**Kick-off: hand-crank coffee mill for the household range**

Our kitchenware customers want a mill that grinds a morning's coffee without mains power and looks at home in a traditional kitchen. It is a hand-crank mill for roasted beans, with a lidded space for beans and a drawer for the grounds. We plan 50,000 a year.

**Use.** One hand holds the mill on the table or between the knees while the other cranks. The lid must stay attached and stay open by itself while beans are poured in.

**Targets**
- One filling: at least 75 mL of beans. Drawer: at least 150 mL.
- Grinding gap adjustable at least from 0.2 to 0.9 mm, in steps of 0.05 mm or less. The user sets it from outside, with beans in the mill, and it must not creep during grinding.
- Hard beans need up to 2 N m at the grinding shaft. The hand should then feel no more than 20 N.
- Stones and wedged beans happen. The drive must take 5 N m at the shaft without damage.
- The grinding parts must still cut after 100 kg of coffee.
- The owner can take the grinding parts out for cleaning with household screwdrivers.

**Size and mass**
- Shelf space, handle not counted: 140 x 140 mm.
- Height over everything, at any setting: 215 mm.
- Empty mass: 1.0 kg at most.

**Environment.** Dry indoor kitchen, wiped clean and never put in a dishwasher. Whatever touches coffee must satisfy Regulation (EC) 1935/2004.

**Interfaces.** None outside the mill; it stands on its own base.

**Cost.** Factory cost of 12 euros complete, packing excluded. At this volume, tooling is acceptable where it removes hand work. Processes and suppliers are open.

## Design

## What the hand and a stone ask for

At 2 N m and 20 N the crank must be at least 2/20 = 0.10 m long. I take 118 mm, which gives 17 N. A 5 N m jam then means 5/0.118 = 42 N at the knob.

That force acts about 178 mm above the table. Even 17 N there gives 3 N m of tipping, against about 0.5 N m from the mill's own weight on its 116 mm base. The holding hand must steady the mill, so the box has to suit a hand.

## Crank on top, drawer at the bottom

Beans fall through the burrs into the drawer, so the grinding shaft stands upright.

| Choice | Alternative | Why it loses |
|---|---|---|
| Crank directly on the spindle, 1:1 | Side crank with bevel gears | 118 mm already meets the hand force; gears only add cost |
| Cone burr in a ring, 15° half-angle | Flat discs | A 0.75 mm pitch would need 15 locking places a turn for 0.05 mm steps; the cone needs only 4, and gets 6 |
| Setting nut above the dome | Setting from below | The mill would be turned over with beans in it |
| Walls of 0.6 mm sheet | Cast iron, 3 mm | Walls alone: 4 x 100 x 94 x 3 mm at 7.2 g/cm³ = 0.81 kg, against 0.18 kg; the mill would pass 1.0 kg |
| The same | Wooden box | Similar mass, but jointing and gluing 50,000 boxes works against 12 euros |

The shelf limit would allow walls 113 mm apart with the same top overhang and drawer pull. I stay at 100 mm: it is easier to hold, and the drawer already has room for 76 x 88.3 x 29.5 mm = 198 mL.

## One dome as lid and bearing

The spindle needs a bearing high up. I put it in the crown of a dome over the hopper. The dome is split 9.5 mm in front of the axis: the rear part is riveted down and carries the bearing, and the front part swings aside on an upright rivet. A wave washer under the rivet's head gives the friction that holds it open.

The lower bearing is a hole in a strap under the burrs. With 78.6 mm between bearings, the 42 N jam force puts 42 x 131/78.6 = 70 N on the upper one. A bearing at the hopper's mouth would carry nearly 100 N. Raising dome and crank by 20 mm, close to the height limit, would only bring 70 N down to 64 N, so I keep the mill lower.

The dome is 1.2 mm thick, twice the box's sheet, because it carries this load with its front open.

## Setting the gap and keeping it

The spindle hangs from a notched nut, which rests through an oil-filled sintered bush on the dome's collar. Turning the nut lifts or lowers the cone. Travel is 4 mm, so the gap runs from 0 to 4 x sin 15° = 1.0 mm. One notch is 0.75/6 = 0.125 mm of lift, or 0.03 mm of gap.

A latch on the crank's hub drops two teeth into the notches, so nut and crank turn together. The nut bears square on the teeth and cannot cam them out. The latch is held by the friction of its rivet; leaving out a spring serves the cost aim.

The fine end stop is burr on burr; the coarse one is the cone's boss on the strap.

## Where a jam goes

- **Knob pin:** 42 N acting 31 mm up bends its 5 mm tail to about 106 MPa; soft C10C yields near 200 MPa.
- **Crank:** about 165 MPa beside the hub, where the arm is 6.7 mm thick; C45 yields above 300 MPa even unhardened.
- **Spindle:** about 205 MPa of shear in the 5 mm square (16 x 5000/(π x 5³)), which 106 MPa of bending at its root raises to about 370 MPa combined. The cross hole leaves about 200 MPa of shear in the 6 mm shaft. Hardened to class 8.8, the steel yields at 640 MPa.
- **Cross pin:** 5 N m on a 6 mm shaft is 1.7 kN in double shear; the pin is rated at 4.4 kN.
- **Ring burr:** two notches pass the torque to the strap's legs, 5000/34 = 147 N each. The strap is screwed to a bridge welded between the side walls.

The beans push the ring up against the bridge and the cone down on the dome. Both are tied into the same box.

## Pieces, materials and processes

At 50,000 a year, press tools pay. One side-panel tool and one runner tool each serve both sides.

| Pieces | Material | Process | What it asks of the shape |
|---|---|---|---|
| Top, base, hopper | DC01, 0.6 mm | Blank, draw, trim, pierce | Rounded edges, no undercut, holes after drawing |
| Panels, drawer face | DC01, 0.6 mm | Blank, press beads, fold | Shallow sloping beads, slit or notched corners, flanges for welding |
| Dome, cover | DC01, 1.2 mm | Draw, trim, pierce | A flange to hold; the cover is formed tipped by 28° as a shallow arch |
| Bridge, runners, catch, keeper, tab | DC01, 0.6 to 1.5 mm | Progressive die | Holes clear of bends |
| Strap | S355, 2 mm, tinned | Progressive die, drill | The same |
| Burrs | 16MnCr5 | Turn, mill teeth, case-harden, grind | Straight gashes that a cutter can reach |
| Spindle | 23MnB4 | Head, roll threads, mill, drill, harden, grind | Thread run-outs before shoulders |
| Crank | C45 | Drop-forge, drill, broach, harden | One parting line that follows the curved arm, drafted hub |
| Collar, pins, drawer pull | C10C | Cold-head, then swage or peen | Modest heads; the collar's bore is drilled |
| Nut, thrust bush | Sintered steel | Press and sinter; tap the nut | Straight sides along the pressing stroke |
| Cap nut | 11SMnPb30 | Turn | All cuts from bar; outside the coffee's path |
| Knob | Beech | Turn, varnish | Grain along the axis |
| Drawer | Beech boards, plywood floor | Saw, rebate, glue | No plain butt joints at the corners |

Sheared edges would cut the hand that holds the mill, opens its lid or takes the burrs out. All sheet pieces, including runners, bridge and strap inside the box, are therefore tumbled with ceramic stones after pressing and drilling, ahead of welding and coating, until every cut edge is free of burr and rounded by 0.1 to 0.2 mm. This extra operation is still to be costed. The model draws these edges square.

The welded box and hopper get a food-safe stoving paint. The drawer runs between rails with 0.7 mm of play a side, under kickers that stop it tipping.

**Bought:** spring pin ISO 8752 2.5 x 12, M4 x 6 and ST2.9 x 6.5 screws, 2 mm rivets, wave washer, M2.5 washer and nails.

## Building it from both ends

1. Weld runners and bridge to the side panels, then add back and front. Weld the hopper under the top and the top to the box. Paint.
2. Swage the collar into the dome. Rivet dome, keeper and cover on; the riveting anvil reaches up through holes in the bridge.
3. Pin the cone to the spindle, stand it in the strap, lower the ring over it and pass the set up from below.
4. Draw the cone into the ring to centre it, then tighten the strap's two screws.
5. Add bush, nut, crank with knob and catch, cap nut and base. Slide in the drawer.

For cleaning, the burrs leave the same way.

## Verdict against the memo

| Target | Result |
|---|---|
| Beans, 75 mL | Room for about 90 mL in hopper and dome; to be tested, as beans must be shaken back under the fixed part before the cover can shut |
| Drawer, 150 mL | Met: 198 mL to the brim |
| Gap 0.2 to 0.9 mm, steps 0.05 mm | Met: 0 to 1.0 mm, steps 0.03 mm |
| Set from outside, no creep | Outside setting met; creep to be tested |
| 20 N at the hand | Met: 17 N |
| Held by one hand or between the knees | Not shown: the hold must resist 2 N m of twist and about 2.5 N m of tipping; to be tried with users |
| 5 N m jam | Calculated from knob pin to cross pin; burr teeth, dome and top plate, strap, bridge threads, welds and the side push of a stone wedged at one side of the cone to be tested |
| 100 kg of coffee | To be tested |
| Cleaning with screwdrivers | Screwdrivers are enough if the round cap nut is only hand-tight; whether it then stays tight, and how often the base's tapping screws can be redriven in 0.6 mm sheet, is to be tested |
| Shelf 140 x 140 mm | Met: 126 wide, 127 deep over the drawer pull |
| Height 215 mm | Met: 193 mm at the finest setting |
| 1.0 kg | Met: 0.85 kg calculated |
| Lid stays attached and open | Attached: met; friction to be tested |
| Food contact | Paint, tin, nickel, bare and blackened steel, bought fasteners, the bush's oil, drawer glue and stained wood to be tested |
| 12 euros | Not costed; prices for tools, pieces, coating and assembly are needed before release |

Weak spots still open:
- The catch should lift with only about 1 to 3 N, depending on how its rivet is set. That is light and needs testing. If it lifts in use, it needs a spring.
- No spring holds the cone down, so pulling the crank up brings the burrs together; one must be added.
- Bearing play lets the cone sit about 0.05 mm off centre, which shows most at fine settings; if the grind at 0.2 mm is uneven, the strap's hole needs a closer fit.
- The burrs are bare steel and rust if left wet; the user's leaflet must say to dry them.
- The bridge's drawn M4 collars have walls of only 0.75 mm; if they strip, weld nuts must replace them.
- Cut edges of top, base, panels and drawer face have only paint against rust, and the base stands on its edge; it needs feet or a turned-in rim.

design.py (build123d, millimetres) builds the pieces and their assembly, and ends with product, the parts list, where each made piece names the folder of its shop programs. Its other words: bodies: what moves as one, the first standing still; joins: how the copies of a body hold; joints: a tree, each at 0 in the pose drawn; after: joints that move first; holds_by: the pair that keeps a setting, or hand, or load; flexible: thin and springy; stops: copies that meet at the end of a range; followers: pushed along until they touch; order: each copy with the way it comes from, and how far; show: about six seconds of the product at work; comes_out: pulls right out; yearly: how many are made in a year; spec: the ratings, loads, sizes and flows of such a product. Part 1 of 2:

FILE: design.py
"""Hand-crank coffee mill with a pressed-steel box and a wooden drawer."""
from math import cos, radians, sin, sqrt, tan

from build123d import *


def polar(radius, angle):
    return radius * cos(radians(angle)), radius * sin(radians(angle))


# Pressed sheet, drawn with square edges; tumbling rounds them by 0.1 to 0.2
SHEET, PRESS_R, FOLD_R, RELIEF = 0.6, 1.2, 0.6, 1  # thickness, inside radii of pressings and folds, slit beside a fold
FOLD = FOLD_R + SHEET
BEAD_RISE, BEAD_R, GROOVE_RISE = 1.2, 2.6, 0.8

# Box
BOX, BEVEL, LAP = 100, 4.5, 5.9
FLOOR_Z, OPENING_Z, RIM_Z, FIELD_Z, SEAT_Z = 6, 43, 93, 101.2, 103
CEILING_Z, WALL_X, SIDE_BEVEL = FIELD_Z - SHEET, BOX / 2 - SHEET, BEVEL + SHEET * sqrt(2)  # the sides' laps lie inside the others
GROOVE = (BOX - SHEET, BOX - SHEET, BEVEL - SHEET * (1 - sqrt(0.5)), GROOVE_RISE)
WALL_FOOT = FLOOR_Z + 0.15  # the cut edges clear the base, so that the box stands on its flanges
SIDE_W, SIDE_TOP = 97.4, CEILING_Z + GROOVE_RISE - 0.07  # the sides' upper edges lie in the top's round groove
FRAME_W, FRAME_CLIP, FRAME_TOP, FRAME_FOOT, FRONT_FRAME_FOOT = 69, 4.5, 86, 14.5, 50
RETURN_L, RETURN_Z0, RETURN_Z1 = 10, OPENING_Z + 1, CEILING_Z - 3  # the sides run on behind front and back, for the spot welds
# Flanges of the walls: height, up or down, width, depth. The top is welded to one, the base screwed to the other
TOP_FLANGE, BASE_FLANGE = (CEILING_Z, 1, 84, 11), (FLOOR_Z, -1, 72, 6.6)
BASE_SCREW, BASE_PILOT, BASE_HOLE = (2.9, 6.5, 5.5, 2.4), 2.2, 3.2  # ISO 7049 ST2.9 x 6.5
BASE_SCREW_X, BASE_SCREW_Y = 46.3, 28
BASE_SCREW_AT = [(x, y) for x in (-BASE_SCREW_X, BASE_SCREW_X) for y in (-BASE_SCREW_Y, BASE_SCREW_Y)]
# Steps of a rim: width, clipped corner, corner radius, height, slope, radius at the top, radius at the root
TOP_STEPS = [(126, 8.5, 3.5, 4.3, 0, 2.8, 0), (115.6, 8, 6, 3.9, 35, 4, 1.5)]
BASE_STEPS = [(116, 8, 3, 3, 0, 2.2, 0), (110, 6.5, 4.5, 3, 30, 1.8, PRESS_R)]
SEAT_D, MOUTH_D = 86.5, 65

# Dome and cover
DOME_D, DOME_H, DOME_ARC, DOME_FLAT_D, FLANGE_D, DOME_FOOT_R, CROWN_R = 67.6, 22.3, 34, 18, 83, 1.6, 6.4
DOME_T, KEEPER_T = 1.2, 0.8
SPLIT_Y, SPLIT_GAP, COVER_OPEN = -9.5, 0.3, 66
COVER_SWING, COVER_TIP = 135, 28  # its whole swing, and its tilt in the press tool
RIVET_D, RIVET_HOLE, RIVET_R = 2, 2.1, 38.3
RIVET_AT = [polar(RIVET_R, a) for a in range(0, 181, 60)]  # the last holds the keeper
PIVOT_EYE = FLANGE_D / 2 - RIVET_R
PIVOT_Y = SPLIT_Y - SPLIT_GAP - PIVOT_EYE
PIVOT_AT = (sqrt(RIVET_R**2 - PIVOT_Y**2), PIVOT_Y)
PIVOT_RELIEF_R = 4  # in the dome's flange: the slanting edge of the cover's eye swings clear of it
PIVOT_D, PIVOT_HOLE, PIVOT_HEAD_D, PIVOT_HEAD_H, PIVOT_SET_D, PIVOT_SET_H = 2.9, 3.1, 5.6, 1.2, 3.2, 0.8  # shoulder rivet
WAVE_WASHER, WAVE_GAP = (3.2, 7, 0.5), 0.7  # DIN 137 M3, half pressed under its head, for the cover's friction
KEEPER_W, KEEPER_L, KEEPER_TIP, KEEPER_RAMP, KEEPER_ANGLE = 6, 11, 3.5, 15, -84
TAB_D, TAB_H, TAB_STEM, TAB_FOOT, TAB_R, TAB_ANGLE = 8, 6.2, 4.5, 9, 38, 220

# Burrs
RING_Z, RING_D, RING_H = 58, 38, 16
EXIT_D, FINE_H, BURR_ANGLE, THROAT_D = 26, 7, 15, 25.6
WAIST_D = EXIT_D - 2 * FINE_H * tan(radians(BURR_ANGLE))
NOTCH_X, NOTCH_W, NOTCH_R = 15.5, 12, 0.5
FINER, COARSER = 2.5, 1.5  # the spindle's travel up and down; it sets the exit gap from 0 to 1
CONE_Z, CONE_H, CONE_TOP_D, CONE_BORE = RING_Z - FINER, 16, 16, 6
BOSS_D, BOSS_H, BOSS_R = 14, 6, 0.6
CROSS_PIN_D, CROSS_PIN_L, CROSS_PIN_WALL, CROSS_PIN_SLOT = 2.5, 12, 0.5, 0.3  # ISO 8752, through boss and spindle
CROSS_PIN_Z = CONE_Z - BOSS_H / 2
# Each flute and tooth is a straight cut between two points (radius, angle, z).
FLUTES, FLUTE_D, FLUTE_ENDS = 5, 8, [(8.7, 0, CONE_H), (16.7, 56, 6.5)]  # left-handed, to push the beans down
# Rows of teeth: count, cutter's diameter and length, ends
CONE_TEETH = (40, 2, 6, (10.1, 0, 13.5), (13.7, 0, -0.5))
RING_COARSE = (18, 4, 12, (12.2, 10, RING_H + 0.5), (9.3, 10, 4))
RING_FINE = (36, 2, -6, (12.5, 0, -0.5), (9.9, 14, 9.5))

# Bridge between the side panels, which takes the ring's thrust and torque
BRIDGE_Z, BRIDGE_T, BRIDGE_W, BRIDGE_HOLE = RING_Z + RING_H, 1.5, 50, 33
BRIDGE_LUG_W, BRIDGE_LUG_H, BRIDGE_RIB_L, BRIDGE_RIB_H, BRIDGE_COLLAR_H = 43, 13, 80, 9, 1.5
ANVIL_HOLE, ANVIL_AT = 6, [RIVET_AT[0], RIVET_AT[-1], PIVOT_AT]  # the riveting anvil passes here

# Strap, which carries the spindle's foot and clamps the ring up against the bridge
STRAP_T, STRAP_W, STRAP_END_X, LEDGE_W, LEDGE_H = 2, NOTCH_W - 0.3, 32, 18, 5
STRAP_Z, STRAP_LEG_X = CONE_Z - BOSS_H - COARSER - STRAP_T, NOTCH_X + NOTCH_R + STRAP_T  # the legs clear the notches' round corners
STRAP_DRAW = 0.3  # the screws spring the feet up by this much
STRAP_FOOT_Z = BRIDGE_Z - STRAP_DRAW - STRAP_T
STRAP_SCREW, STRAP_HOLE, STRAP_SCREW_X = (4, 6, 8, 3.1), 4.5, 26.5  # ISO 7045 M4 x 6
STRAP_SCREW_AT = [(-STRAP_SCREW_X, 0), (STRAP_SCREW_X, 0)]

# Hopper, whose foot hangs free in the bridge's hole
HOPPER_FLANGE_D, HOPPER_D, HOPPER_FOOT_D, OUTLET_D, HOPPER_R, HOPPER_PLAY = 84.6, 66, 31, 28, 2.4, 0.7
HOPPER_Z = BRIDGE_Z + HOPPER_PLAY
HOPPER_H = SEAT_Z - SHEET - HOPPER_Z

# Spindle and what it carries. The setting thread is M7 x 0.75, so that the nut passes over a solid square.
SPINDLE_D, PITCH, HUB_Z, HUB_H = 7, 0.75, 147, 7
BEARING_PLAY, FOOT_BEARING, SEAT_PLAY, JOURNAL_Z, THREAD_Z = 0.1, 4, 0.03, 119, 130.5
SQUARE, SQUARE_D, SQUARE_TOP = 5, 6, HUB_Z + HUB_H - 1  # across flats and corners
STUD_M, STUD_PITCH, SPINDLE_TOP = 4, 0.7, 160
FOOT_Z, STUD_Z = STRAP_Z - FINER, SQUARE_TOP + STUD_PITCH
SPINDLE_STEPS = [(FOOT_BEARING - BEARING_PLAY, CONE_Z - BOSS_H + 0.5), (CONE_BORE - SEAT_PLAY, JOURNAL_Z), (SPINDLE_D, THREAD_Z - PITCH),
                 (SPINDLE_D - 0.65 * PITCH, THREAD_Z), (SPINDLE_D, HUB_Z), (SQUARE_D, SQUARE_TOP), (STUD_M - 0.65 * STUD_PITCH, STUD_Z), (STUD_M, SPINDLE_TOP)]
COLLAR_Z, COLLAR_D, COLLAR_RIM, COLLAR_STEP_D, COLLAR_TOP_D, COLLAR_H, COLLAR_R = SEAT_Z + DOME_H, 17.6, 1, 15.2, 11.5, 3.8, 0.8
SPIGOT_D, SPIGOT_HOLE, SWAGE_D, SWAGE_H = 10.4, 10.5, 12.5, 1
RECESS_D, RECESS_H = 7.7, 1  # in the collar's mouth: the thread stays out of the bearing at the coarsest setting
BUSH_Z, BUSH_D, BUSH_H, BUSH_BORE = COLLAR_Z + COLLAR_H, 10.6, 4.4, 7.2
NUT_Z, NUT_D, NUT_H, NECK_D, NECK_H = BUSH_Z + BUSH_H, 16, 5.6, 11.8, 2.6
NUT_RUN = 7.1  # the nut's way up to the crank; past COARSER the cone stands on the strap and the nut runs free
NOTCHES, NUT_NOTCH_W, NUT_NOTCH_R = 6, 2.2, 7.3

# Crank and knob
HUB_D, FORGE_DRAFT, FORGE_R = 11, 7, 1
LUG_X, LUG_R, HINGE_X = 7.2, 2, 4.8  # the hub's nose, on which the catch is hinged
CRANK_R, CRANK_ANGLE, EYE_D, EYE_H, EYE_TOP, EYE_HOLE = 118, 157, 12, 3.2, 0.3, 5.1
EYE_Z = EYE_TOP - EYE_H / 2
# The arm's sections: distance from the spindle, height of the middle, width, depth
ARM = [(3, HUB_H / 2, 6.6, 6.6), (12, 1.7, 6.8, 6.8), (28, -1.1, 6.7, 6.7), (48, -3.3, 6.4, 6.4), (70, -4.1, 6.1, 6.1), (90, -3.6, 5.8, 5.8),
       (102, -2.8, 5.6, 5.6), (108, -2.3, 5.8, 5), (112, -1.5, 6.4, 3.4), (115, EYE_Z, 7, 2.4)]
KNOB_H, KNOB_BORE, KNOB_PLAY = 41, 7, 0.7
KNOB_CORNERS = [(7, 0), (10.7, 2), (10.7, 7), (6.3, 12), (6.3, 19), (7.3, 24), (18.2, 26.3), (18.2, 36.8), (9, 40.6), (4, KNOB_H)]
KNOB_RADII = [4, 5, 7, 20, 2.5, 6, 8, 28]
PIN_HEAD_D, PIN_HEAD_H = 8.5, 1.8
PIN_D, PIN_TAIL_D, PIN_SET_D, PIN_SET_H = 6.5, 5, 7.2, 1

# Catch, with its depths measured from the hinge, and cap nut
CATCH_T, CATCH_R, CATCH_ANGLE, HINGE_Z = 0.8, 0.5, CRANK_ANGLE + 135, HUB_Z + HUB_H / 2
CATCH_LIFT = 30  # it swings out until its upper edge meets the hub
EAR_H, TOOTH_TOP, TOOTH_FOOT = 6, 6.5, 16.7
TOOTH_GAP, TOOTH_X = 6.3, 5.6  # the lobe bears square on the teeth's inner faces, so it can't cam them out
LIP_Z, LIP_L, LIP_R, LIP_ANGLE = 17.8, 2.5, 2, 35  # turned out for a fingertip
CAP_Z, CAP_H, CAP_FOOT_D, CAP_FOOT_H, CAP_WAIST_D = HUB_Z + HUB_H, 14.5, 11.2, 0.8, 8.5
CAP_BRIM_D, CAP_BRIM_Z, CAP_LAND = 13.8, 10, 0.4
CAP_THREAD = SPINDLE_TOP - CAP_Z + 4 * STUD_PITCH  # the tap's lead ends beyond the stud
CAP_HOLE = CAP_THREAD + 2 * STUD_PITCH
CAP_SINK = 0.8  # its countersunk mouth clears the end of the stud's thread, so that the foot clamps the hub

# Drawer
DRAWER_OUT, TRAY_W, TRAY_H, BOARD, FRONT_BOARD = 36, 85, 33.5, 4.5, 6
TRAY_L, FLOOR_T, REBATE = BOX - 2 * SHEET, 4, 2
SIDE_L = TRAY_L - FRONT_BOARD - BOARD + 2 * REBATE
TRAY_MIDDLE = SHEET + FRONT_BOARD - REBATE + SIDE_L / 2
FRONT_W, FRONT_Z = TRAY_W - 2 * FOLD_R, FOLD  # the front clears the face's inside corners
BACK_BEVEL = 2  # with the mitred ends, it leads the drawer in between the runners
FACE_W, FACE_H, FACE_SIDE, FACE_TOP = TRAY_W + 2 * SHEET, 35.6, 12, FRONT_BOARD + SHEET
FACE_UNDER = 4
FACE_FRAME = (67, 21, 3.7)  # width, height, clipped corner
NAIL_HEAD, NAIL_Y, NAIL_Z = (2.4, 0.4), 9.5, 24
NAIL_D, NAIL_L, NAIL_HOLE, NAIL_PILOT = 1.2, 5, 1.3, 0.9
PULL_D, PULL_L, PULL_HEAD_D, PULL_HEAD_H = 3, 13, 4.6, 1
PULL_TAIL_D, PULL_HOLE, PULL_SET_D, PULL_SET_H = 2.4, 2.5, 4, 0.8  # peened over a washer
PULL_WASHER = (2.7, 6, 0.5)  # ISO 7089 M2.5
PULL_GRIP = FACE_TOP + PULL_WASHER[2]
PULL_STEPS = [(PULL_TAIL_D, 0), (PULL_D, PULL_L), (PULL_HEAD_D, PULL_L + PULL_HEAD_H)]

# Runners: a rail guides each side of the drawer, and a kicker over it keeps it from tipping
DRAWER_PLAY, RUNNER_L, RUNNER_HOLE = 0.7, 85, 4
RAIL_X, RAIL_L, RAIL_FOOT, RAIL_Z, RAIL_RAMP = TRAY_W / 2 + DRAWER_PLAY, 74, 8, 15, 2.6
KICKER_X, KICKER_Z = 40.3, FLOOR_Z + TRAY_H + 1.5
RUNNER_MIDDLE = (RAIL_Z + KICKER_Z) / 2

UP = (Align.CENTER, Align.CENTER, Align.MIN)
DOWN = (Align.CENTER, Align.CENTER, Align.MAX)


def clipped(width, height, clip, radius):
    """A rectangle with clipped, softened corners."""
    with BuildSketch() as outline:
        Rectangle(width, height)
        chamfer(outline.vertices(), clip)
        fillet(outline.vertices(), radius)
    return outline.sketch


def strip(points, radii, thickness):
    """The section of bent sheet: one face through the points, the metal to the right of it."""
    with BuildSketch() as section:
        with BuildLine():
            FilletPolyline(points, radius=radii)
            offset(amount=thickness, side=Side.RIGHT)
        make_face()
    return section.sketch


def beaded(sheet, place, width, height, clip, rise):
    """The sheet with a bead frame pressed up out of its face at place."""
    crest = PRESS_R + SHEET
    half = sqrt(rise * (2 * (PRESS_R + crest) - rise))
    turn = PRESS_R / (PRESS_R + crest)
    x, z = half * (1 - turn), rise * turn
    path = clipped(width, height, clip, BEAD_R).wire()
    across = Plane.XZ.shift_origin((width / 2, 0, 0))
    with BuildPart() as band:
        with BuildSketch(across):
            Rectangle(2 * half, SHEET, align=(Align.CENTER, Align.MAX))
        sweep(path=path)
    with BuildPart() as bead:
        with BuildSketch(across):
            with BuildLine():
                RadiusArc((-half, 0), (-x, z), -PRESS_R)
                RadiusArc((-x, z), (x, z), crest)
                RadiusArc((x, z), (half, 0), -PRESS_R)
                offset(amount=SHEET, side=Side.RIGHT)
            make_face()
        sweep(path=path)
    return sheet - place * band.part + place * bead.part


def stepped(steps, trim):
    """The solid form of a stepped rim, standing on z = 0."""
    with BuildPart() as form:
        z = -trim
        for width, clip, corner, height, slope, top_r, root_r in steps:
            top = max(z, 0) + height
            with BuildSketch(Plane.XY.offset(z)):
                add(clipped(width, width, clip, corner))
            extrude(amount=top - z, taper=slope)
            if root_r:
                fillet(form.faces().filter_by(Plane.XY).sort_by(Axis.Z)[-2].inner_wires()[0].edges(), root_r)
            fillet(form.faces().sort_by(Axis.Z)[-1].edges(), top_r)
            z = top
    return form.part


def top_pressing(trim=0):
    field = FIELD_Z - RIM_Z
    with BuildPart() as top:
        add(stepped(TOP_STEPS, trim))
        with BuildSketch(Plane.XY.offset(field)):
            Circle(SEAT_D / 2 + SEAT_Z - FIELD_Z)
        extrude(amount=SEAT_Z - FIELD_Z, taper=45)
        fillet(top.faces().filter_by(Plane.XY).sort_by(Axis.Z)[-2].inner_wires()[0].edges(), PRESS_R)
        fillet(top.faces().sort_by(Axis.Z)[-1].edges(), PRESS_R + SHEET)
        offset(amount=-SHEET, openings=top.faces().sort_by(Axis.Z)[0])
    return beaded(top.part, Pos(0, 0, field), *GROOVE)


def make_top_plate():
    with BuildPart() as top:
        add(top_pressing())
        Hole(MOUTH_D / 2)
        with Locations(*RIVET_AT, PIVOT_AT):
            Hole(RIVET_HOLE / 2)
    return top.part


def base_pressing(trim=0):
    with BuildPart() as base:
        add(stepped(BASE_STEPS, trim))
        offset(amount=-SHEET, openings=base.faces().sort_by(Axis.Z)[0])
    return base.part


def make_base():
    with BuildPart() as base:
        add(base_pressing())
        with Locations(*BASE_SCREW_AT):
            Hole(BASE_HOLE / 2)
    return base.part


def wall(bevel, foot, top, lap=LAP, returned=0):
    """A wall with its outer face on z = 0; y is the height in the mill. A returned lap runs on square to the wall."""
    x, run = BOX / 2 - bevel, bevel - SHEET if returned else lap * sqrt(0.5)
    half = [(x, 0), (x + run, -run)] + ([(x + run, -run - returned)] if returned else [])
    with BuildPart() as sheet:
        with BuildSketch(Plane.XZ.offset(-foot)):
            add(strip([(-u, v) for u, v in half[::-1]] + half, PRESS_R + SHEET, SHEET))
        extrude(amount=foot - top)
    return sheet.part


def flanged(sheet, edge, way, width, depth, relief=RELIEF):
    """The wall with a flange folded inward at the height edge, between two slits."""
    root = edge - way * (FOLD + RELIEF)
    with BuildPart() as panel:
        add(sheet)
        with Locations((0, root + way * BOX / 2)):
            Box(width + 2 * relief, BOX, BOX, mode=Mode.SUBTRACT)
        with BuildSketch(Plane.YZ):
            add(strip([(root, 0), (edge, 0), (edge, -depth)][::way], FOLD, SHEET))
        extrude(amount=width / 2, both=True)
    return panel.part


def framed(sheet, foot):
    return beaded(sheet, Pos(0, (FRAME_TOP + foot) / 2), FRAME_W, FRAME_TOP - foot, FRAME_CLIP, BEAD_RISE)


def make_side_panel():
    with BuildPart() as trimmed:
        add(wall(SIDE_BEVEL, WALL_FOOT, SIDE_TOP, LAP + SHEET))
        Box(SIDE_W, 3 * BOX, 2 * BEVEL, mode=Mode.INTERSECT)
    with BuildPart() as panel:
        add(flanged(trimmed.part, *BASE_FLANGE))
        add(wall(SIDE_BEVEL, RETURN_Z0, RETURN_Z1, returned=RETURN_L))
        with Locations([(x, SIDE_TOP) for x in (-BOX / 2, BOX / 2)]):  # the laps clear the groove
            Box(2 * (SIDE_BEVEL + RELIEF), 2 * GROOVE_RISE, BOX, mode=Mode.SUBTRACT)
        with Locations([Pos(y, FLOOR_Z, BASE_SCREW_X - BOX / 2) * Rot(90, 0, 0) for y in (-BASE_SCREW_Y, BASE_SCREW_Y)]):
            Hole(BASE_PILOT / 2, 2 * SHEET)
    return framed(panel.part, FRAME_FOOT)


def end_panel(foot, frame_foot):
    return framed(flanged(wall(BEVEL, foot, CEILING_Z - FOLD - RELIEF), *TOP_FLANGE), frame_foot)


def make_back_panel():
    return end_panel(WALL_FOOT, FRAME_FOOT)


def make_front_panel():
    return end_panel(OPENING_Z, FRONT_FRAME_FOOT)


def make_runner():
    """The right one, in its place in the mill."""
    top, back, root = KICKER_Z + SHEET, RAIL_X + SHEET, RAIL_X + FOLD
    with BuildPart() as runner:
        with BuildSketch(Plane.XZ):
            add(strip([(KICKER_X, top), (WALL_X, top), (WALL_X, RAIL_Z), (back, RAIL_Z), (back, RAIL_FOOT)], [FOLD, FOLD, FOLD_R], SHEET))
        extrude(amount=RUNNER_L / 2, both=True)
        with BuildSketch():  # a ramp leads up to the rail
            Polygon((0, RAIL_L / 2), (root, RAIL_L / 2), (root + RAIL_RAMP, RUNNER_L / 2), (0, RUNNER_L / 2), align=None)
            mirror(about=Plane.XZ)
        extrude(amount=RUNNER_MIDDLE, dir=(0, 0, 1), mode=Mode.SUBTRACT)
        with Locations(Pos(WALL_X, 0, RUNNER_MIDDLE) * Rot(0, 90, 0)):  # locates it in the die and the welding jig
            Hole(RUNNER_HOLE / 2)
    return runner.part


def hopper_pressing(trim=0):
    """The funnel, standing on its outlet."""
    lip = HOPPER_H - SHEET
    with BuildPart() as hopper:
        with BuildSketch(Plane.XZ):
            points = [(HOPPER_FLANGE_D / 2 + trim, lip), (HOPPER_D / 2, lip), (HOPPER_FOOT_D / 2, 0), (0, 0)]
            add(strip(points, [HOPPER_R, HOPPER_R], SHEET))
        revolve(axis=Axis.Z)
    return hopper.part


def make_hopper():
    with BuildPart() as hopper:
        add(hopper_pressing())
        Cylinder(OUTLET_D / 2, 2 * SHEET, mode=Mode.SUBTRACT)
        with Locations(*RIVET_AT, PIVOT_AT):
            Hole(RIVET_HOLE / 2)
    return hopper.part


def dome_pressing(trim=0):
    """The whole dome, of which the fixed part and the cover each take a share."""
    rim, foot, crown = FLANGE_D / 2 + trim + DOME_T, (DOME_D / 2, DOME_T), (DOME_FLAT_D / 2, DOME_H)
    with BuildPart() as dome:
        with BuildSketch(Plane.XZ) as section:
            with BuildLine():
                Polyline(crown, (0, DOME_H), (0, -DOME_H), (rim, -DOME_H), (rim, DOME_T), foot)
                RadiusArc(crown, foot, DOME_ARC)
            make_face()
            fillet(section.vertices().sort_by_distance(foot)[0], DOME_FOOT_R)
            fillet(section.vertices().sort_by_distance(crown)[0], CROWN_R)
        revolve(axis=Axis.Z)
        offset(amount=-DOME_T, openings=dome.faces().sort_by(Axis.Z)[0])
        split(bisect_by=Plane.XY)
    return dome.part

def swung(angle):
    """The cover's place, turned about its pivot."""
    return Pos(*PIVOT_AT) * Rot(0, 0, angle) * Pos(*PIVOT_AT).inverse()

def make_dome():
    with BuildPart() as dome:
        add(dome_pressing(trim=1))
        with BuildSketch():
            Circle(FLANGE_D / 2)
            split(bisect_by=Plane.ZX.offset(SPLIT_Y))
            with Locations(swung(COVER_SWING)):  # the open cover stops at this corner
                Circle((FLANGE_D + SPLIT_GAP) / 2, mode=Mode.SUBTRACT)
            with Locations(PIVOT_AT):
                Circle(PIVOT_RELIEF_R, mode=Mode.SUBTRACT)
            Circle(SPIGOT_HOLE / 2, mode=Mode.SUBTRACT)
            with Locations(RIVET_AT):
                Circle(RIVET_HOLE / 2, mode=Mode.SUBTRACT)
        extrude(amount=DOME_H + 1, mode=Mode.INTERSECT)
    return dome.part


def make_cover():
    """Tipped as in its press tool, where it is a shallow arch; its rim is trimmed along the stroke."""
    edge = SPLIT_Y - SPLIT_GAP
    with BuildPart() as cover:
        add(dome_pressing(trim=2))
        split(bisect_by=Plane.ZX.offset(edge), keep=Keep.BOTTOM)
        with BuildSketch(Plane.XY.offset(DOME_T / 2)) as outline:
            Circle(FLANGE_D / 2)
            with Locations((DOME_D / 2 + DOME_FOOT_R, edge)):
                Rectangle(FLANGE_D, FLANGE_D, align=Align.MIN, mode=Mode.SUBTRACT)
            fillet(outline.vertices().sort_by(Axis.X)[-1], PIVOT_EYE)
        extrude(amount=2 * DOME_H, dir=(0, *polar(1, 90 + COVER_TIP)), both=True, mode=Mode.INTERSECT)
        with Locations(PIVOT_AT):
            Hole(PIVOT_HOLE / 2)
    with BuildPart() as tipped:
        add(cover.part, rotation=(-COVER_TIP, 0, 0))
    return tipped.part


def make_thumb_tab():
    with BuildPart() as tab:
        with BuildSketch(Plane.YZ):
            add(strip([(0, TAB_H + TAB_D), (0, 0), (-TAB_FOOT, 0)], 2 * DOME_T, DOME_T))
        extrude(amount=TAB_D, both=True)
        with BuildSketch(Plane.XZ):
            with Locations((0, TAB_H)):
                Circle(TAB_D / 2)
            Rectangle(TAB_STEM, TAB_H, align=(Align.CENTER, Align.MIN))
        extrude(amount=TAB_FOOT, both=True, mode=Mode.INTERSECT)
    return tab.part


def make_keeper():
    ramp = polar(KEEPER_W, KEEPER_RAMP)
    with BuildPart() as keeper:
        with BuildSketch(Plane.XZ):
            add(strip([(KEEPER_L + ramp[0], ramp[1]), (KEEPER_L, 0), (-KEEPER_W, 0)], 2 * KEEPER_T, KEEPER_T))
        extrude(amount=KEEPER_W, both=True)
        with BuildSketch():
            with Locations((-KEEPER_W / 2, 0)):
                SlotOverall(KEEPER_W / 2 + KEEPER_L + KEEPER_TIP, KEEPER_W, align=(Align.MIN, Align.CENTER))
            Circle(RIVET_HOLE / 2, mode=Mode.SUBTRACT)
        extrude(amount=KEEPER_W, mode=Mode.INTERSECT)
    return keeper.part


def make_bridge():
    """A shallow tray upside down, with the ring's seat on z = 0."""
    with BuildPart() as bridge:
        for plane, half, height, width in ((Plane.XZ, WALL_X, BRIDGE_LUG_H, BRIDGE_LUG_W), (Plane.YZ, BRIDGE_W / 2, BRIDGE_RIB_H, BRIDGE_RIB_L)):
            with BuildSketch(plane):
                add(strip([(-half, BRIDGE_T - height), (-half, BRIDGE_T), (half, BRIDGE_T), (half, BRIDGE_T - height)], 2 * BRIDGE_T, BRIDGE_T))
            extrude(amount=width / 2, both=True)
        Hole(BRIDGE_HOLE / 2)
        with Locations(ANVIL_AT):
            Hole(ANVIL_HOLE / 2)
        with Locations(STRAP_SCREW_AT):  # drawn collars, tapped
            Cylinder((STRAP_SCREW[0] + BRIDGE_T) / 2, BRIDGE_T + BRIDGE_COLLAR_H, align=UP)
            Hole(STRAP_SCREW[0] / 2)
    return bridge.part


def make_strap():
    foot = STRAP_FOOT_Z - STRAP_Z
    half = [(STRAP_END_X, foot), (STRAP_LEG_X, foot), (STRAP_LEG_X, 0)]
    with BuildPart() as strap:
        with BuildSketch(Plane.XZ):
            add(strip(half + [(-x, z) for x, z in half[::-1]], [STRAP_T, 2 * STRAP_T, 2 * STRAP_T, STRAP_T], STRAP_T))
        extrude(amount=STRAP_W / 2, both=True)
        with Locations([(side * (STRAP_LEG_X - STRAP_T / 2), 0, RING_Z - STRAP_Z) for side in (-1, 1)]):  # the ring stands on these ledges
            Box(STRAP_T, LEDGE_W, LEDGE_H, align=DOWN)
        Hole(FOOT_BEARING / 2)
        with Locations(STRAP_SCREW_AT):
            Hole(STRAP_HOLE / 2)
    return strap.part


def cutter_path(ends):
    return [Vector(*polar(r, a), z) for r, a, z in ends[-2:]]


def flute_plane():
    """x runs down the axis of a flute; z points out of the cone."""
    top, foot = cutter_path(FLUTE_ENDS)
    along, out = (foot - top).normalized(), Vector(*polar(1, FLUTE_ENDS[1][1] / 3), tan(radians(BURR_ANGLE)))
    return Plane(top, x_dir=along, z_dir=out - along * out.dot(along))


def gashes(row):
    """What the cutter takes away for a row of teeth; a negative width reaches down from the path."""
    count, diameter, width = row[:3]
    start, end = cutter_path(row)
    run = end - start
    trail = Vector(run.X, run.Y) * (-width / run.Z)
    with BuildPart() as gash:
        with BuildSketch(Plane(start)):
            SlotCenterPoint(trail / 2, (0, 0), diameter)
        extrude(amount=run.length, dir=run.normalized())
    return [Rot(0, 0, 360 * k / count) * gash.part for k in range(count)]


def make_cone_burr():
    with BuildPart() as cone:
        with BuildSketch(Plane.XZ) as section:
            Polygon((CONE_BORE / 2, -BOSS_H), (BOSS_D / 2, -BOSS_H), (BOSS_D / 2, 0), (EXIT_D / 2, 0), (WAIST_D / 2, FINE_H), (CONE_TOP_D / 2, CONE_H), (CONE_BORE / 2, CONE_H), align=None)
            fillet(section.vertices().sort_by_distance((BOSS_D / 2, 0))[0], BOSS_R)
        revolve(axis=Axis.Z)
        for k in range(FLUTES):
            with Locations(Rot(0, 0, 360 * k / FLUTES) * flute_plane().location):
                Cylinder(FLUTE_D / 2, 2 * EXIT_D, rotation=(0, -90, 0), mode=Mode.SUBTRACT)
        for gash in gashes(CONE_TEETH):
            add(gash, mode=Mode.SUBTRACT)
        with Locations(Pos(0, 0, CROSS_PIN_Z - CONE_Z) * Rot(0, 90, 0)):
            Hole(CROSS_PIN_D / 2)
    return cone.part


def make_ring_burr():
    with BuildPart() as ring:
        with BuildSketch(Plane.XZ):
            Polygon((EXIT_D / 2, 0), (RING_D / 2, 0), (RING_D / 2, RING_H), (THROAT_D / 2, RING_H), (WAIST_D / 2, FINE_H), align=None)
        revolve(axis=Axis.Z)
        with BuildSketch():
            with PolarLocations(NOTCH_X, 2):
                RectangleRounded(NOTCH_W, NOTCH_W, NOTCH_R, align=(Align.MIN, Align.CENTER))
        extrude(amount=RING_H, mode=Mode.SUBTRACT)
        for gash in gashes(RING_COARSE) + gashes(RING_FINE):
            add(gash, mode=Mode.SUBTRACT)
    return ring.part


def stack(start, *steps):
    """The profile of a stepped pin, from its steps' diameters and upper ends."""
    profile = [(0, start)]
    for diameter, end in steps:
        profile += [(diameter / 2, profile[-1][1]), (diameter / 2, end)]
    return profile + [(0, profile[-1][1])]


def make_spindle():
    """Its z is the height in the mill."""
    with BuildPart() as spindle:
        with BuildSketch(Plane.XZ):
            Polygon(*stack(FOOT_Z, *SPINDLE_STEPS), align=None)
        revolve(axis=Axis.Z)
        with BuildSketch(Plane.XY.offset(HUB_Z)):
            Circle(SPINDLE_D)
            Rectangle(SQUARE - SEAT_PLAY, SQUARE - SEAT_PLAY, mode=Mode.SUBTRACT)
        extrude(amount=HUB_H, mode=Mode.SUBTRACT)
        with Locations(Pos(0, 0, CROSS_PIN_Z) * Rot(0, 90, 0)):
            Hole(CROSS_PIN_D / 2)
    return spindle.part


def collar_outline():
    """From the rim on the dome to the thrust face."""
    with BuildLine() as outline:
        FilletPolyline((COLLAR_D / 2, 0), (COLLAR_D / 2, COLLAR_RIM), (COLLAR_STEP_D / 2, 2 * COLLAR_RIM), (COLLAR_STEP_D / 2, COLLAR_H - COLLAR_R),
                       (COLLAR_TOP_D / 2, COLLAR_H), radius=COLLAR_R)
    return outline.wire()


def make_collar():
    bore, under = (SPINDLE_D + BEARING_PLAY) / 2, -DOME_T - SWAGE_H
    with BuildPart() as collar:
        with BuildSketch(Plane.XZ):
            with BuildLine():
                add(collar_outline())
                Polyline((COLLAR_TOP_D / 2, COLLAR_H), (bore, COLLAR_H), (bore, under), (SWAGE_D / 2, under), (SWAGE_D / 2, -DOME_T), (SPIGOT_D / 2, -DOME_T), (SPIGOT_D / 2, 0), (COLLAR_D / 2, 0))
            make_face()
        revolve(axis=Axis.Z)
        with Locations((0, 0, COLLAR_H)):
            Hole(RECESS_D / 2, RECESS_H)
    return collar.part


def make_thrust_bush():
    with BuildPart() as bush:
        Cylinder(BUSH_D / 2, BUSH_H, align=UP)
        Hole(BUSH_BORE / 2)
    return bush.part


def make_adjusting_nut():
    with BuildPart() as nut:
        Cylinder(NECK_D / 2, NECK_H, align=UP)
        with BuildSketch(Plane.XY.offset(NECK_H)):
            Circle(NUT_D / 2)
            with PolarLocations(NUT_NOTCH_R + 1, NOTCHES, start_angle=180 / NOTCHES):
                SlotCenterToCenter(2, NUT_NOTCH_W, mode=Mode.SUBTRACT)
        extrude(amount=NUT_H - NECK_H)
        Hole(SPINDLE_D / 2)
    return nut.part


def crank_forging():
    with BuildPart() as hub:
        with BuildSketch(Plane.XY.offset(HUB_H / 2)) as outline:
            Rectangle(LUG_X, HUB_D, align=(Align.MIN, Align.CENTER))
            fillet(outline.vertices().group_by(Axis.X)[-1], LUG_R)
            Circle(HUB_D / 2)
        extrude(amount=HUB_H / 2, taper=FORGE_DRAFT)
        fillet(hub.faces().sort_by(Axis.Z)[-1].edges(), FORGE_R)
        mirror(about=Plane.XY.offset(HUB_H / 2))
    r, lean = EYE_D / 2, EYE_H / 2 * tan(radians(FORGE_DRAFT))
    with BuildPart() as crank:
        for x, z, width, depth in ARM:
            with BuildSketch(Plane((x, 0, z), x_dir=(0, 0, 1), z_dir=(1, 0, 0))):
                Circle(depth / 2)
                scale(by=(1, width / depth, 1))
        loft()
        add(hub.part, rotation=(0, 0, CATCH_ANGLE - CRANK_ANGLE))
        with BuildSketch(Plane.XZ.shift_origin((CRANK_R, 0, EYE_Z))) as eye:
            Polygon((0, -EYE_H / 2), (r - lean, -EYE_H / 2), (r, 0), (r - lean, EYE_H / 2), (0, EYE_H / 2), align=None)
            fillet(eye.vertices().group_by(Axis.X)[1], FORGE_R)
        revolve(axis=Axis((CRANK_R, 0, 0), (0, 0, 1)))
    return crank.part


def make_crank():
    with BuildPart() as crank:
        add(crank_forging())
        with BuildSketch():
            Circle((SQUARE_D + BEARING_PLAY) / 2)
            Rectangle(SQUARE, SQUARE, rotation=CATCH_ANGLE - CRANK_ANGLE, mode=Mode.INTERSECT)
        extrude(amount=HUB_H, both=True, mode=Mode.SUBTRACT)
        with Locations(Rot(0, 0, CATCH_ANGLE - CRANK_ANGLE) * Pos(HINGE_X, 0, HUB_H / 2) * Rot(90, 0, 0)):
            Cylinder(RIVET_HOLE / 2, 2 * HUB_D, mode=Mode.SUBTRACT)
        with Locations((CRANK_R, 0)):
            Hole(EYE_HOLE / 2)
    return crank.part


def make_catch():
    """A latch with its hinge on z = 0: its ears flank the hub, its two teeth straddle a lobe of the nut."""
    back, outer, lip = NUT_D / 2 + CATCH_T, CATCH_R + CATCH_T, polar(LIP_L, LIP_ANGLE - 90)
    wide, slim = HUB_D / 2 - CATCH_R, TOOTH_GAP / 2 - CATCH_R
    with BuildPart() as catch:
        with BuildSketch(Plane.XZ):
            add(strip([(back, 0), (back, -LIP_Z), (back + lip[0], lip[1] - LIP_Z)], CATCH_T, CATCH_T))
        extrude(amount=slim, both=True)
        fillet(catch.faces().sort_by(Axis.Z)[0].edges().group_by(SortBy.LENGTH)[0], LIP_R)
        with BuildSketch(Plane.YZ.offset(NUT_D / 2)):
            Polygon((-wide, -EAR_H / 2), (-slim, -TOOTH_TOP), (slim, -TOOTH_TOP), (wide, -EAR_H / 2), align=None)
        extrude(amount=CATCH_T)
        for gap, tip, foot, top in ((HUB_D, HINGE_X, -EAR_H / 2, EAR_H / 2), (TOOTH_GAP, TOOTH_X, -TOOTH_FOOT, -TOOTH_TOP)):
            y = gap / 2 + CATCH_T
            with BuildSketch(Plane.XY.offset(foot)):
                add(strip([(tip, y), (back, y), (back, -y), (tip, -y)], outer, CATCH_T))
            extrude(amount=top - foot)
        with Locations([Pos(HINGE_X, side * (HUB_D + CATCH_T) / 2, 0) * Rot(90, 0, 0) for side in (-1, 1)]):
            Cylinder(EAR_H / 2, CATCH_T, arc_size=180, rotation=(0, 0, 90), align=(Align.CENTER, Align.MIN, Align.CENTER))
            Hole(RIVET_HOLE / 2)
    return catch.part


def cap_outline():
    """From the foot to the point."""
    foot, brim = CAP_FOOT_D / 2, CAP_BRIM_D / 2
    with BuildLine() as outline:
        Line((foot, 0), (foot, CAP_FOOT_H))
        ThreePointArc((foot, CAP_FOOT_H), (CAP_WAIST_D / 2, CAP_BRIM_Z / 2), (foot, CAP_BRIM_Z - 1))
        Polyline((foot, CAP_BRIM_Z - 1), (brim, CAP_BRIM_Z - CAP_LAND / 2), (brim, CAP_BRIM_Z + CAP_LAND / 2), (0, CAP_H))
    return outline.wire()


def make_cap_nut():
    core = (STUD_M - STUD_PITCH) / 2
    with BuildPart() as cap:
        with BuildSketch(Plane.XZ):
            with BuildLine():
                add(cap_outline())
                Polyline((0, CAP_H), (0, CAP_HOLE + core * tan(radians(20))), (core, CAP_HOLE), (core, CAP_THREAD), (STUD_M / 2, CAP_THREAD),
                         (STUD_M / 2, CAP_SINK), (STUD_M / 2 + CAP_SINK, 0), (CAP_FOOT_D / 2, 0))
            make_face()
        revolve(axis=Axis.Z)
    return cap.part


def knob_outline():
    """From the foot to the top."""
    with BuildLine() as outline:
        FilletPolyline(KNOB_CORNERS, radius=KNOB_RADII)
    return outline.wire()


def make_knob():
    with BuildPart() as knob:
        with BuildSketch(Plane.XZ):
            with BuildLine():
                add(knob_outline())
                Polyline(KNOB_CORNERS[-1], (KNOB_BORE / 2, KNOB_H), (KNOB_BORE / 2, 0), KNOB_CORNERS[0])
            make_face()
        revolve(axis=Axis.Z)
    return knob.part


def domed(diameter, height):
    """A rivet's head, standing on z = 0."""
    with BuildPart() as head:
        with BuildSketch(Plane.XZ):
            with BuildLine():
                Polyline((0, height), (0, 0), (diameter / 2, 0))
                TangentArc((0, height), (diameter / 2, 0), tangent=(1, 0))
            make_face()
        revolve(axis=Axis.Z)
    return head.part


def shoulder_rivet(head_d, head_h, shank_d, shank_l, tail_d, tail_l, set_d, set_h):
    """Its shoulder lies on z = 0; the tail is drawn as peened."""
    with BuildPart() as rivet:
        Cylinder(shank_d / 2, shank_l, align=UP)
        Cylinder(tail_d / 2, tail_l, align=DOWN)
        with Locations((0, 0, shank_l)):
            add(domed(head_d, head_h))
        with Locations((0, 0, -tail_l)):
            Cylinder(set_d / 2, set_h, align=DOWN)
    return rivet.part


KNOB_PIN = (PIN_HEAD_D, PIN_HEAD_H, PIN_D, KNOB_H + KNOB_PLAY, PIN_TAIL_D, EYE_H, PIN_SET_D, PIN_SET_H)
PIVOT_RIVET = (PIVOT_HEAD_D, PIVOT_HEAD_H, PIVOT_D, DOME_T + WAVE_GAP, RIVET_D, 2 * SHEET, PIVOT_SET_D, PIVOT_SET_H)


def make_knob_pin():
    return shoulder_rivet(*KNOB_PIN)


def make_pivot_rivet():
    return shoulder_rivet(*PIVOT_RIVET)


def end_board(width, foot, thickness):
    """Rebated for the sides and the floor; its outer face lies on z = 0, and y is the height in the drawer."""
    with BuildPart() as board:
        with Locations((0, foot)):
            Box(width, TRAY_H - foot, thickness - REBATE, align=(Align.CENTER, Align.MIN, Align.MIN))
        with Locations((0, FLOOR_T)):
            Box(TRAY_W - 2 * BOARD, TRAY_H - FLOOR_T, thickness, align=(Align.CENTER, Align.MIN, Align.MIN))
    return board.part


def make_drawer_back():
    with BuildPart() as back:
        add(end_board(TRAY_W, 0, BOARD))
        with BuildSketch(Plane.XZ):  # mitred ends
            Trapezoid(TRAY_W + 2 * REBATE, BOARD, 45, rotation=180, align=(Align.CENTER, Align.MAX))
        extrude(amount=-TRAY_H, mode=Mode.INTERSECT)
        with Locations(Pos(0, TRAY_H, 0) * Rot(45, 0, 0)):
            Box(TRAY_W, BACK_BEVEL * sqrt(2), BACK_BEVEL * sqrt(2), mode=Mode.SUBTRACT)
    return back.part


def make_drawer_front():
    with BuildPart() as front:
        add(end_board(FRONT_W, FRONT_Z, FRONT_BOARD))
        with Locations((0, FACE_H / 2)):
            Hole(PULL_HOLE / 2)
    return front.part


def drawer_side(hand):
    """Its outer face lies on z = 0; hand is the way along x to the drawer's front."""
    with BuildPart() as side:
        Box(SIDE_L, TRAY_H, BOARD, align=(Align.CENTER, Align.MIN, Align.MIN))
        with Locations((0, 0, BOARD)):
            Box(SIDE_L, FLOOR_T, REBATE, align=(Align.CENTER, Align.MIN, Align.MAX), mode=Mode.SUBTRACT)
        with Locations((hand * (TRAY_MIDDLE - NAIL_Y), NAIL_Z)):
            Hole(NAIL_PILOT / 2)
    return side.part


def make_left_drawer_side():
    return drawer_side(-1)


def make_right_drawer_side():
    return drawer_side(1)


def make_drawer_floor():
    with BuildPart() as floor:
        Box(TRAY_W - 2 * (BOARD - REBATE), SIDE_L, FLOOR_T, align=UP)
    return floor.part

def face_pressing(trim=0):
    """A shallow pan with its outer face on z = 0."""
    with BuildPart() as pan:
        Box(FACE_W, FACE_H, FACE_SIDE + trim, align=DOWN)
        fillet(pan.edges().filter_by(lambda e: e.center().Z > -FACE_SIDE), FOLD)
        offset(amount=-SHEET, openings=pan.faces().sort_by(Axis.Z)[0])
    return beaded(pan.part, Pos(), *FACE_FRAME, BEAD_RISE)

def make_drawer_face():
    with BuildPart() as face:
        add(face_pressing())
        with GridLocations(FACE_W, FACE_H, 2, 2):  # the corners are notched, so that the four flanges only fold
            Box(2 * FOLD, 2 * FOLD, 2 * FACE_SIDE, mode=Mode.SUBTRACT)
        for side, depth in ((1, FACE_TOP), (-1, FACE_UNDER)):
            with Locations((0, side * FACE_H / 2, -depth)):
                Box(FACE_W, 2 * FOLD, FACE_SIDE, align=DOWN, mode=Mode.SUBTRACT)
        Hole(PULL_HOLE / 2)
        with Locations(Pos(0, NAIL_Z - FACE_H / 2, -NAIL_Y) * Rot(0, 90, 0)):
            Hole(NAIL_HOLE / 2)
    return face.part


def make_drawer_pull():
    """Its shoulder lies on z = 0; the tail is drawn as peened."""
    with BuildPart() as pull:
        with BuildSketch(Plane.XZ):
            Polygon(*stack(-PULL_GRIP - PULL_SET_H, (PULL_SET_D, -PULL_GRIP), *PULL_STEPS), align=None)
        revolve(axis=Axis.Z)
        fillet(pull.faces().sort_by(Axis.Z)[-1].edges(), PULL_HEAD_H / 2)
    return pull.part


def make_rivet(grip):
    with BuildPart() as rivet:
        Cylinder(RIVET_D / 2, grip, align=DOWN)
        with Locations(Pos(), Pos(0, 0, -grip) * Rot(180, 0, 0)):
            add(domed(1.75 * RIVET_D, 0.6 * RIVET_D))
    return rivet.part


def make_screw(thread, length, head_d, head_h):
    with BuildPart() as screw:
        Cylinder(head_d / 2, head_h, align=UP)
        fillet(screw.faces().sort_by(Axis.Z)[-1].edges(), head_h / 2)
        Cylinder(thread / 2, length, align=DOWN)
    return screw.part


def make_cross_pin():
    with BuildPart() as pin:
        Cylinder(CROSS_PIN_D / 2, CROSS_PIN_L)
        chamfer(pin.edges().filter_by(GeomType.CIRCLE), CROSS_PIN_WALL / 2)
        Hole(CROSS_PIN_D / 2 - CROSS_PIN_WALL)
        Box(CROSS_PIN_SLOT, CROSS_PIN_D, CROSS_PIN_L, align=(Align.CENTER, Align.MAX, Align.CENTER), mode=Mode.SUBTRACT)
    return pin.part


def make_washer(bore, outside, thickness):
    with BuildPart() as washer:
        Cylinder(outside / 2, thickness, align=UP)
        Hole(bore / 2)
    return washer.part


def make_nail():
    with BuildPart() as nail:
        Cylinder(NAIL_D / 2, NAIL_L, align=DOWN)
        add(domed(*NAIL_HEAD))
    return nail.part


if __name__ == "__main__":
    wall_at = lambda angle: Rot(0, 0, angle) * Pos(0, -BOX / 2, 0) * Rot(90, 0, 0)
    cover_at = Pos(0, 0, SEAT_Z) * swung(COVER_OPEN)
    catch_turn = Rot(0, 0, CATCH_ANGLE)
    crank_at = Pos(0, 0, HUB_Z) * Rot(0, 0, CRANK_ANGLE)
    knob_at = crank_at * Pos(CRANK_R, 0, EYE_TOP)
    drawer_at = Pos(0, -BOX / 2 - DRAWER_OUT, FLOOR_Z)
    face_at = drawer_at * Pos(0, 0, FACE_H / 2) * Rot(90, 0, 0)
    tray_at = drawer_at * Pos(0, TRAY_MIDDLE, 0)
    flange_z, grip = SEAT_Z + DOME_T, DOME_T + 2 * SHEET
    side_panel, runner, nail, rivet = make_side_panel(), make_runner(), make_nail(), make_rivet(grip)
    base_screw, strap_screw = Rot(180, 0, 0) * make_screw(*BASE_SCREW), Rot(180, 0, 0) * make_screw(*STRAP_SCREW)
    assembly = Compound(children=[
        Pos() * make_base(),  # Base-1
        *[Pos(x, y, FLOOR_Z - SHEET) * base_screw for x, y in BASE_SCREW_AT],  # Base screw
        *[wall_at(a) * side_panel for a in (-90, 90)],  # Side panel
        *[Rot(0, 0, a) * runner for a in (180, 0)],  # Runner
        wall_at(180) * make_back_panel(),  # Back panel-1
        wall_at(0) * make_front_panel(),  # Front panel-1
        Pos(0, 0, BRIDGE_Z) * make_bridge(),  # Bridge-1
        Pos(0, 0, STRAP_Z) * make_strap(),  # Strap-1
        *[Pos(x, y, STRAP_FOOT_Z) * strap_screw for x, y in STRAP_SCREW_AT],  # Strap screw
        Pos(0, 0, RIM_Z) * make_top_plate(),  # Top plate-1
        Pos(0, 0, HOPPER_Z) * make_hopper(),  # Hopper-1
        Pos(0, 0, SEAT_Z) * make_dome(),  # Dome-1
        *[Pos(x, y, flange_z) * rivet for x, y in RIVET_AT[:-1]],  # Dome rivet
        Pos(*RIVET_AT[-1], flange_z) * Rot(0, 0, KEEPER_ANGLE) * make_keeper(),  # Keeper-1
        Pos(*RIVET_AT[-1], flange_z + KEEPER_T) * make_rivet(grip + KEEPER_T),  # Keeper rivet-1
        cover_at * Rot(COVER_TIP, 0, 0) * make_cover(),  # Cover-1
        cover_at * Rot(0, 0, TAB_ANGLE) * Pos(TAB_R, 0, DOME_T) * make_thumb_tab(),  # Thumb tab-1
        Pos(*PIVOT_AT, flange_z) * make_washer(*WAVE_WASHER),  # Wave washer-1
        Pos(*PIVOT_AT, SEAT_Z) * make_pivot_rivet(),  # Pivot rivet-1
        Pos(0, 0, COLLAR_Z) * make_collar(),  # Collar-1
        Pos(0, 0, RING_Z) * make_ring_burr(),  # Ring burr-1
        Pos(0, 0, CONE_Z) * catch_turn * make_cone_burr(),  # Cone burr-1
        Pos(0, 0, CROSS_PIN_Z) * catch_turn * Rot(0, 90, 0) * make_cross_pin(),  # Cross pin-1
        catch_turn * make_spindle(),  # Spindle-1
        Pos(0, 0, BUSH_Z) * make_thrust_bush(),  # Thrust bush-1
        Pos(0, 0, NUT_Z) * catch_turn * make_adjusting_nut(),  # Adjusting nut-1
        crank_at * make_crank(),  # Crank-1
        Pos(0, 0, HINGE_Z) * catch_turn * make_catch(),  # Catch-1
        catch_turn * Pos(HINGE_X, -HUB_D / 2 - CATCH_T, HINGE_Z) * Rot(90, 0, 0) * make_rivet(HUB_D + 2 * CATCH_T),  # Catch rivet-1
        Pos(0, 0, CAP_Z) * make_cap_nut(),  # Cap nut-1
        knob_at * make_knob(),  # Knob-1
        knob_at * make_knob_pin(),  # Knob pin-1
        tray_at * make_drawer_floor(),  # Drawer floor-1
        tray_at * Pos(-TRAY_W / 2, 0, 0) * Rot(90, 90, 0) * make_left_drawer_side(),  # Left drawer side-1
        tray_at * Pos(TRAY_W / 2, 0, 0) * Rot(90, -90, 0) * make_right_drawer_side(),  # Right drawer side-1
        drawer_at * Pos(0, SHEET + TRAY_L, 0) * Rot(90, 0, 0) * make_drawer_back(),  # Drawer back-1
        drawer_at * Pos(0, SHEET, 0) * Rot(90, 180, 0) * make_drawer_front(),  # Drawer front-1
        face_at * make_drawer_face(),  # Drawer face-1
        *[drawer_at * Pos(s * FACE_W / 2, NAIL_Y, NAIL_Z) * Rot(0, s * 90, 0) * nail for s in (-1, 1)],  # Nail
        face_at * make_drawer_pull(),  # Drawer pull-1
        face_at * Pos(0, 0, -FACE_TOP) * Rot(180, 0, 0) * make_washer(*PULL_WASHER),  # Pull washer-1
    ])

PAINTED, DARK = "#352b26 paint", "blackened steel"


def made(name, material, finish, **more):
    return {name: {"folder": name.lower().replace(" ", "_"), "material": material, "finish": finish, **more}}


def thread(male, d, pitch, z0, z1, x=0):
    return [{"male": male, "d": d, "pitch": pitch, "from": [x, 0, z0], "to": [x, 0, z1]}]


def copies(name, count):
    return [f"{name}-{k + 1}" for k in range(count)]


def put(names, way=None, travel=20):
    names = [names] if isinstance(names, str) else names
    return {"put": names, "from": way, "travel": travel} if way else {"put": names}


ABOVE, BELOW, LEFT, RIGHT, AHEAD, BEHIND = [0, 0, 1], [0, 0, -1], [-1, 0, 0], [1, 0, 0], [0, -1, 0], [0, 1, 0]
DRAWER_SIDES = ["Left drawer side-1", "Right drawer side-1"]
FINE_END, COARSE_END = 360 * FINER / PITCH, -360 * NUT_RUN / PITCH

product = {
    "name": "Hand-crank coffee mill",
    "yearly": 50000,
    "pieces": {
        **made("Base", "steel DC01", PAINTED),
        **made("Side panel", "steel DC01", PAINTED),
        **made("Back panel", "steel DC01", PAINTED),
        **made("Front panel", "steel DC01", PAINTED),
        **made("Runner", "steel DC01", PAINTED),
        **made("Bridge", "steel DC01", PAINTED, threads=[hole for x, y in STRAP_SCREW_AT for hole in thread(False, STRAP_SCREW[0], 0.7, 0, BRIDGE_T + BRIDGE_COLLAR_H, x)]),
        **made("Strap", "structural steel S355", "tin"),  # S355MC strip
        **made("Top plate", "steel DC01", PAINTED),
        **made("Hopper", "steel DC01", PAINTED),
        **made("Dome", "steel DC01", PAINTED),
        **made("Keeper", "steel DC01", PAINTED),
        **made("Cover", "steel DC01", PAINTED),
        **made("Thumb tab", "steel DC01", PAINTED),
        **made("Pivot rivet", "cold-heading steel C10C", DARK, set=True),
        **made("Collar", "cold-heading steel C10C", DARK, set=True),
        **made("Ring burr", "case-hardening steel 16MnCr5", "steel"),
        **made("Cone burr", "case-hardening steel 16MnCr5", "steel"),
        **made("Spindle", "bolt steel 23MnB4", DARK, threads=thread(True, SPINDLE_D, PITCH, THREAD_Z, HUB_Z) + thread(True, STUD_M, STUD_PITCH, STUD_Z, SPINDLE_TOP)),
        **made("Thrust bush", "sintered steel", DARK),
        **made("Adjusting nut", "sintered steel", DARK, threads=thread(False, SPINDLE_D, PITCH, 0, NUT_H)),
        **made("Crank", "steel C45", DARK),
        **made("Catch", "steel DC01", DARK),
        **made("Cap nut", "free-cutting steel 11SMnPb30", DARK, threads=thread(False, STUD_M, STUD_PITCH, CAP_SINK, CAP_THREAD)),
        **made("Knob", "beech", "walnut"),  # all wood is stained walnut
        **made("Knob pin", "cold-heading steel C10C", DARK, set=True),
        **made("Drawer floor", "plywood", "walnut"),
        **made("Left drawer side", "beech", "walnut"),
        **made("Right drawer side", "beech", "walnut"),
        **made("Drawer back", "beech", "walnut"),
        **made("Drawer front", "beech", "walnut"),
        **made("Drawer face", "steel DC01", PAINTED),
        **made("Drawer pull", "cold-heading steel C10C", "nickel", set=True),
        "Base screw": {"bought": "TAPPING 2.9x6.5"},
        "Strap screw": {"bought": "ISO7045 M4x6"},
        "Cross pin": {"bought": "slotted spring pin ISO 8752 2.5 x 12, heavy duty, 4.38 kN", "material": "spring steel", "finish": "oiled spring steel", "grams": 0.27, "flexible": True},
        "Catch rivet": {"bought": "RIVET 2x12.6", "finish": DARK},
        "Dome rivet": {"bought": "RIVET 2x2.4", "finish": DARK},
        "Keeper rivet": {"bought": "RIVET 2x3.2", "finish": DARK},
        "Wave washer": {"bought": "DIN137 M3", "finish": DARK},
        "Nail": {"bought": "steel nail 1.2 x 5, round head", "material": "mild steel S235", "finish": DARK, "grams": 0.05},
        "Pull washer": {"bought": "ISO7089 M2.5"},
    },
    "spec": {
        "size": [None, None, HUB_Z + EYE_TOP + KNOB_H + KNOB_PLAY + PIN_HEAD_H],
        "grams": 850,
        "work": [{"drive": "crank.turn", "by": "hand", "out": "crank.turn", "travel": 360, "newtons": 1500}],
        "loads": [{"joint": "crank.turn", "newton_metres": 5}],
    },
    "bodies": {
        "frame": ["Base-1"],
        "nut": ["Adjusting nut-1"],
        "spindle": ["Spindle-1", "Cone burr-1", "Cross pin-1", "Crank-1", "Catch rivet-1", "Cap nut-1", "Knob pin-1"],
        "catch": ["Catch-1"],
        "knob": ["Knob-1"],
        "cover": ["Cover-1", "Thumb tab-1"],
        "drawer": ["Drawer floor-1", *DRAWER_SIDES, "Drawer back-1", "Drawer front-1", "Drawer face-1", *copies("Nail", 2), "Drawer pull-1", "Pull washer-1"],
    },
    "joins": [
        # Box, top and hopper are spot-welded, and then painted as one with a food-safe stoving paint
        *[[side, other, "weld"] for side in copies("Side panel", 2) for other in ("Back panel-1", "Front panel-1", "Bridge-1")],
        *[[side, runner, "weld"] for side, runner in zip(copies("Side panel", 2), copies("Runner", 2))],
        *[["Top plate-1", other, "weld"] for other in ("Back panel-1", "Front panel-1", "Hopper-1")],
        ["Thumb tab-1", "Cover-1", "solder"],  # brazed by torch
        ["Collar-1", "Dome-1", "stake"],
        ["Pivot rivet-1", "Hopper-1", "stake"],  # it grips top plate and hopper together
        ["Knob pin-1", "Crank-1", "stake"],
        ["Drawer pull-1", "Pull washer-1", "stake"],
        *[["Cross pin-1", other, "press"] for other in ("Cone burr-1", "Spindle-1")],
        *[[side, other, "glue"] for side in DRAWER_SIDES for other in ("Drawer floor-1", "Drawer back-1", "Drawer front-1")],
        *[[nail, side, "press"] for nail, side in zip(copies("Nail", 2), DRAWER_SIDES)],  # driven into pilot holes
        *[["Drawer floor-1", end, "glue"] for end in ("Drawer back-1", "Drawer front-1")],
    ],
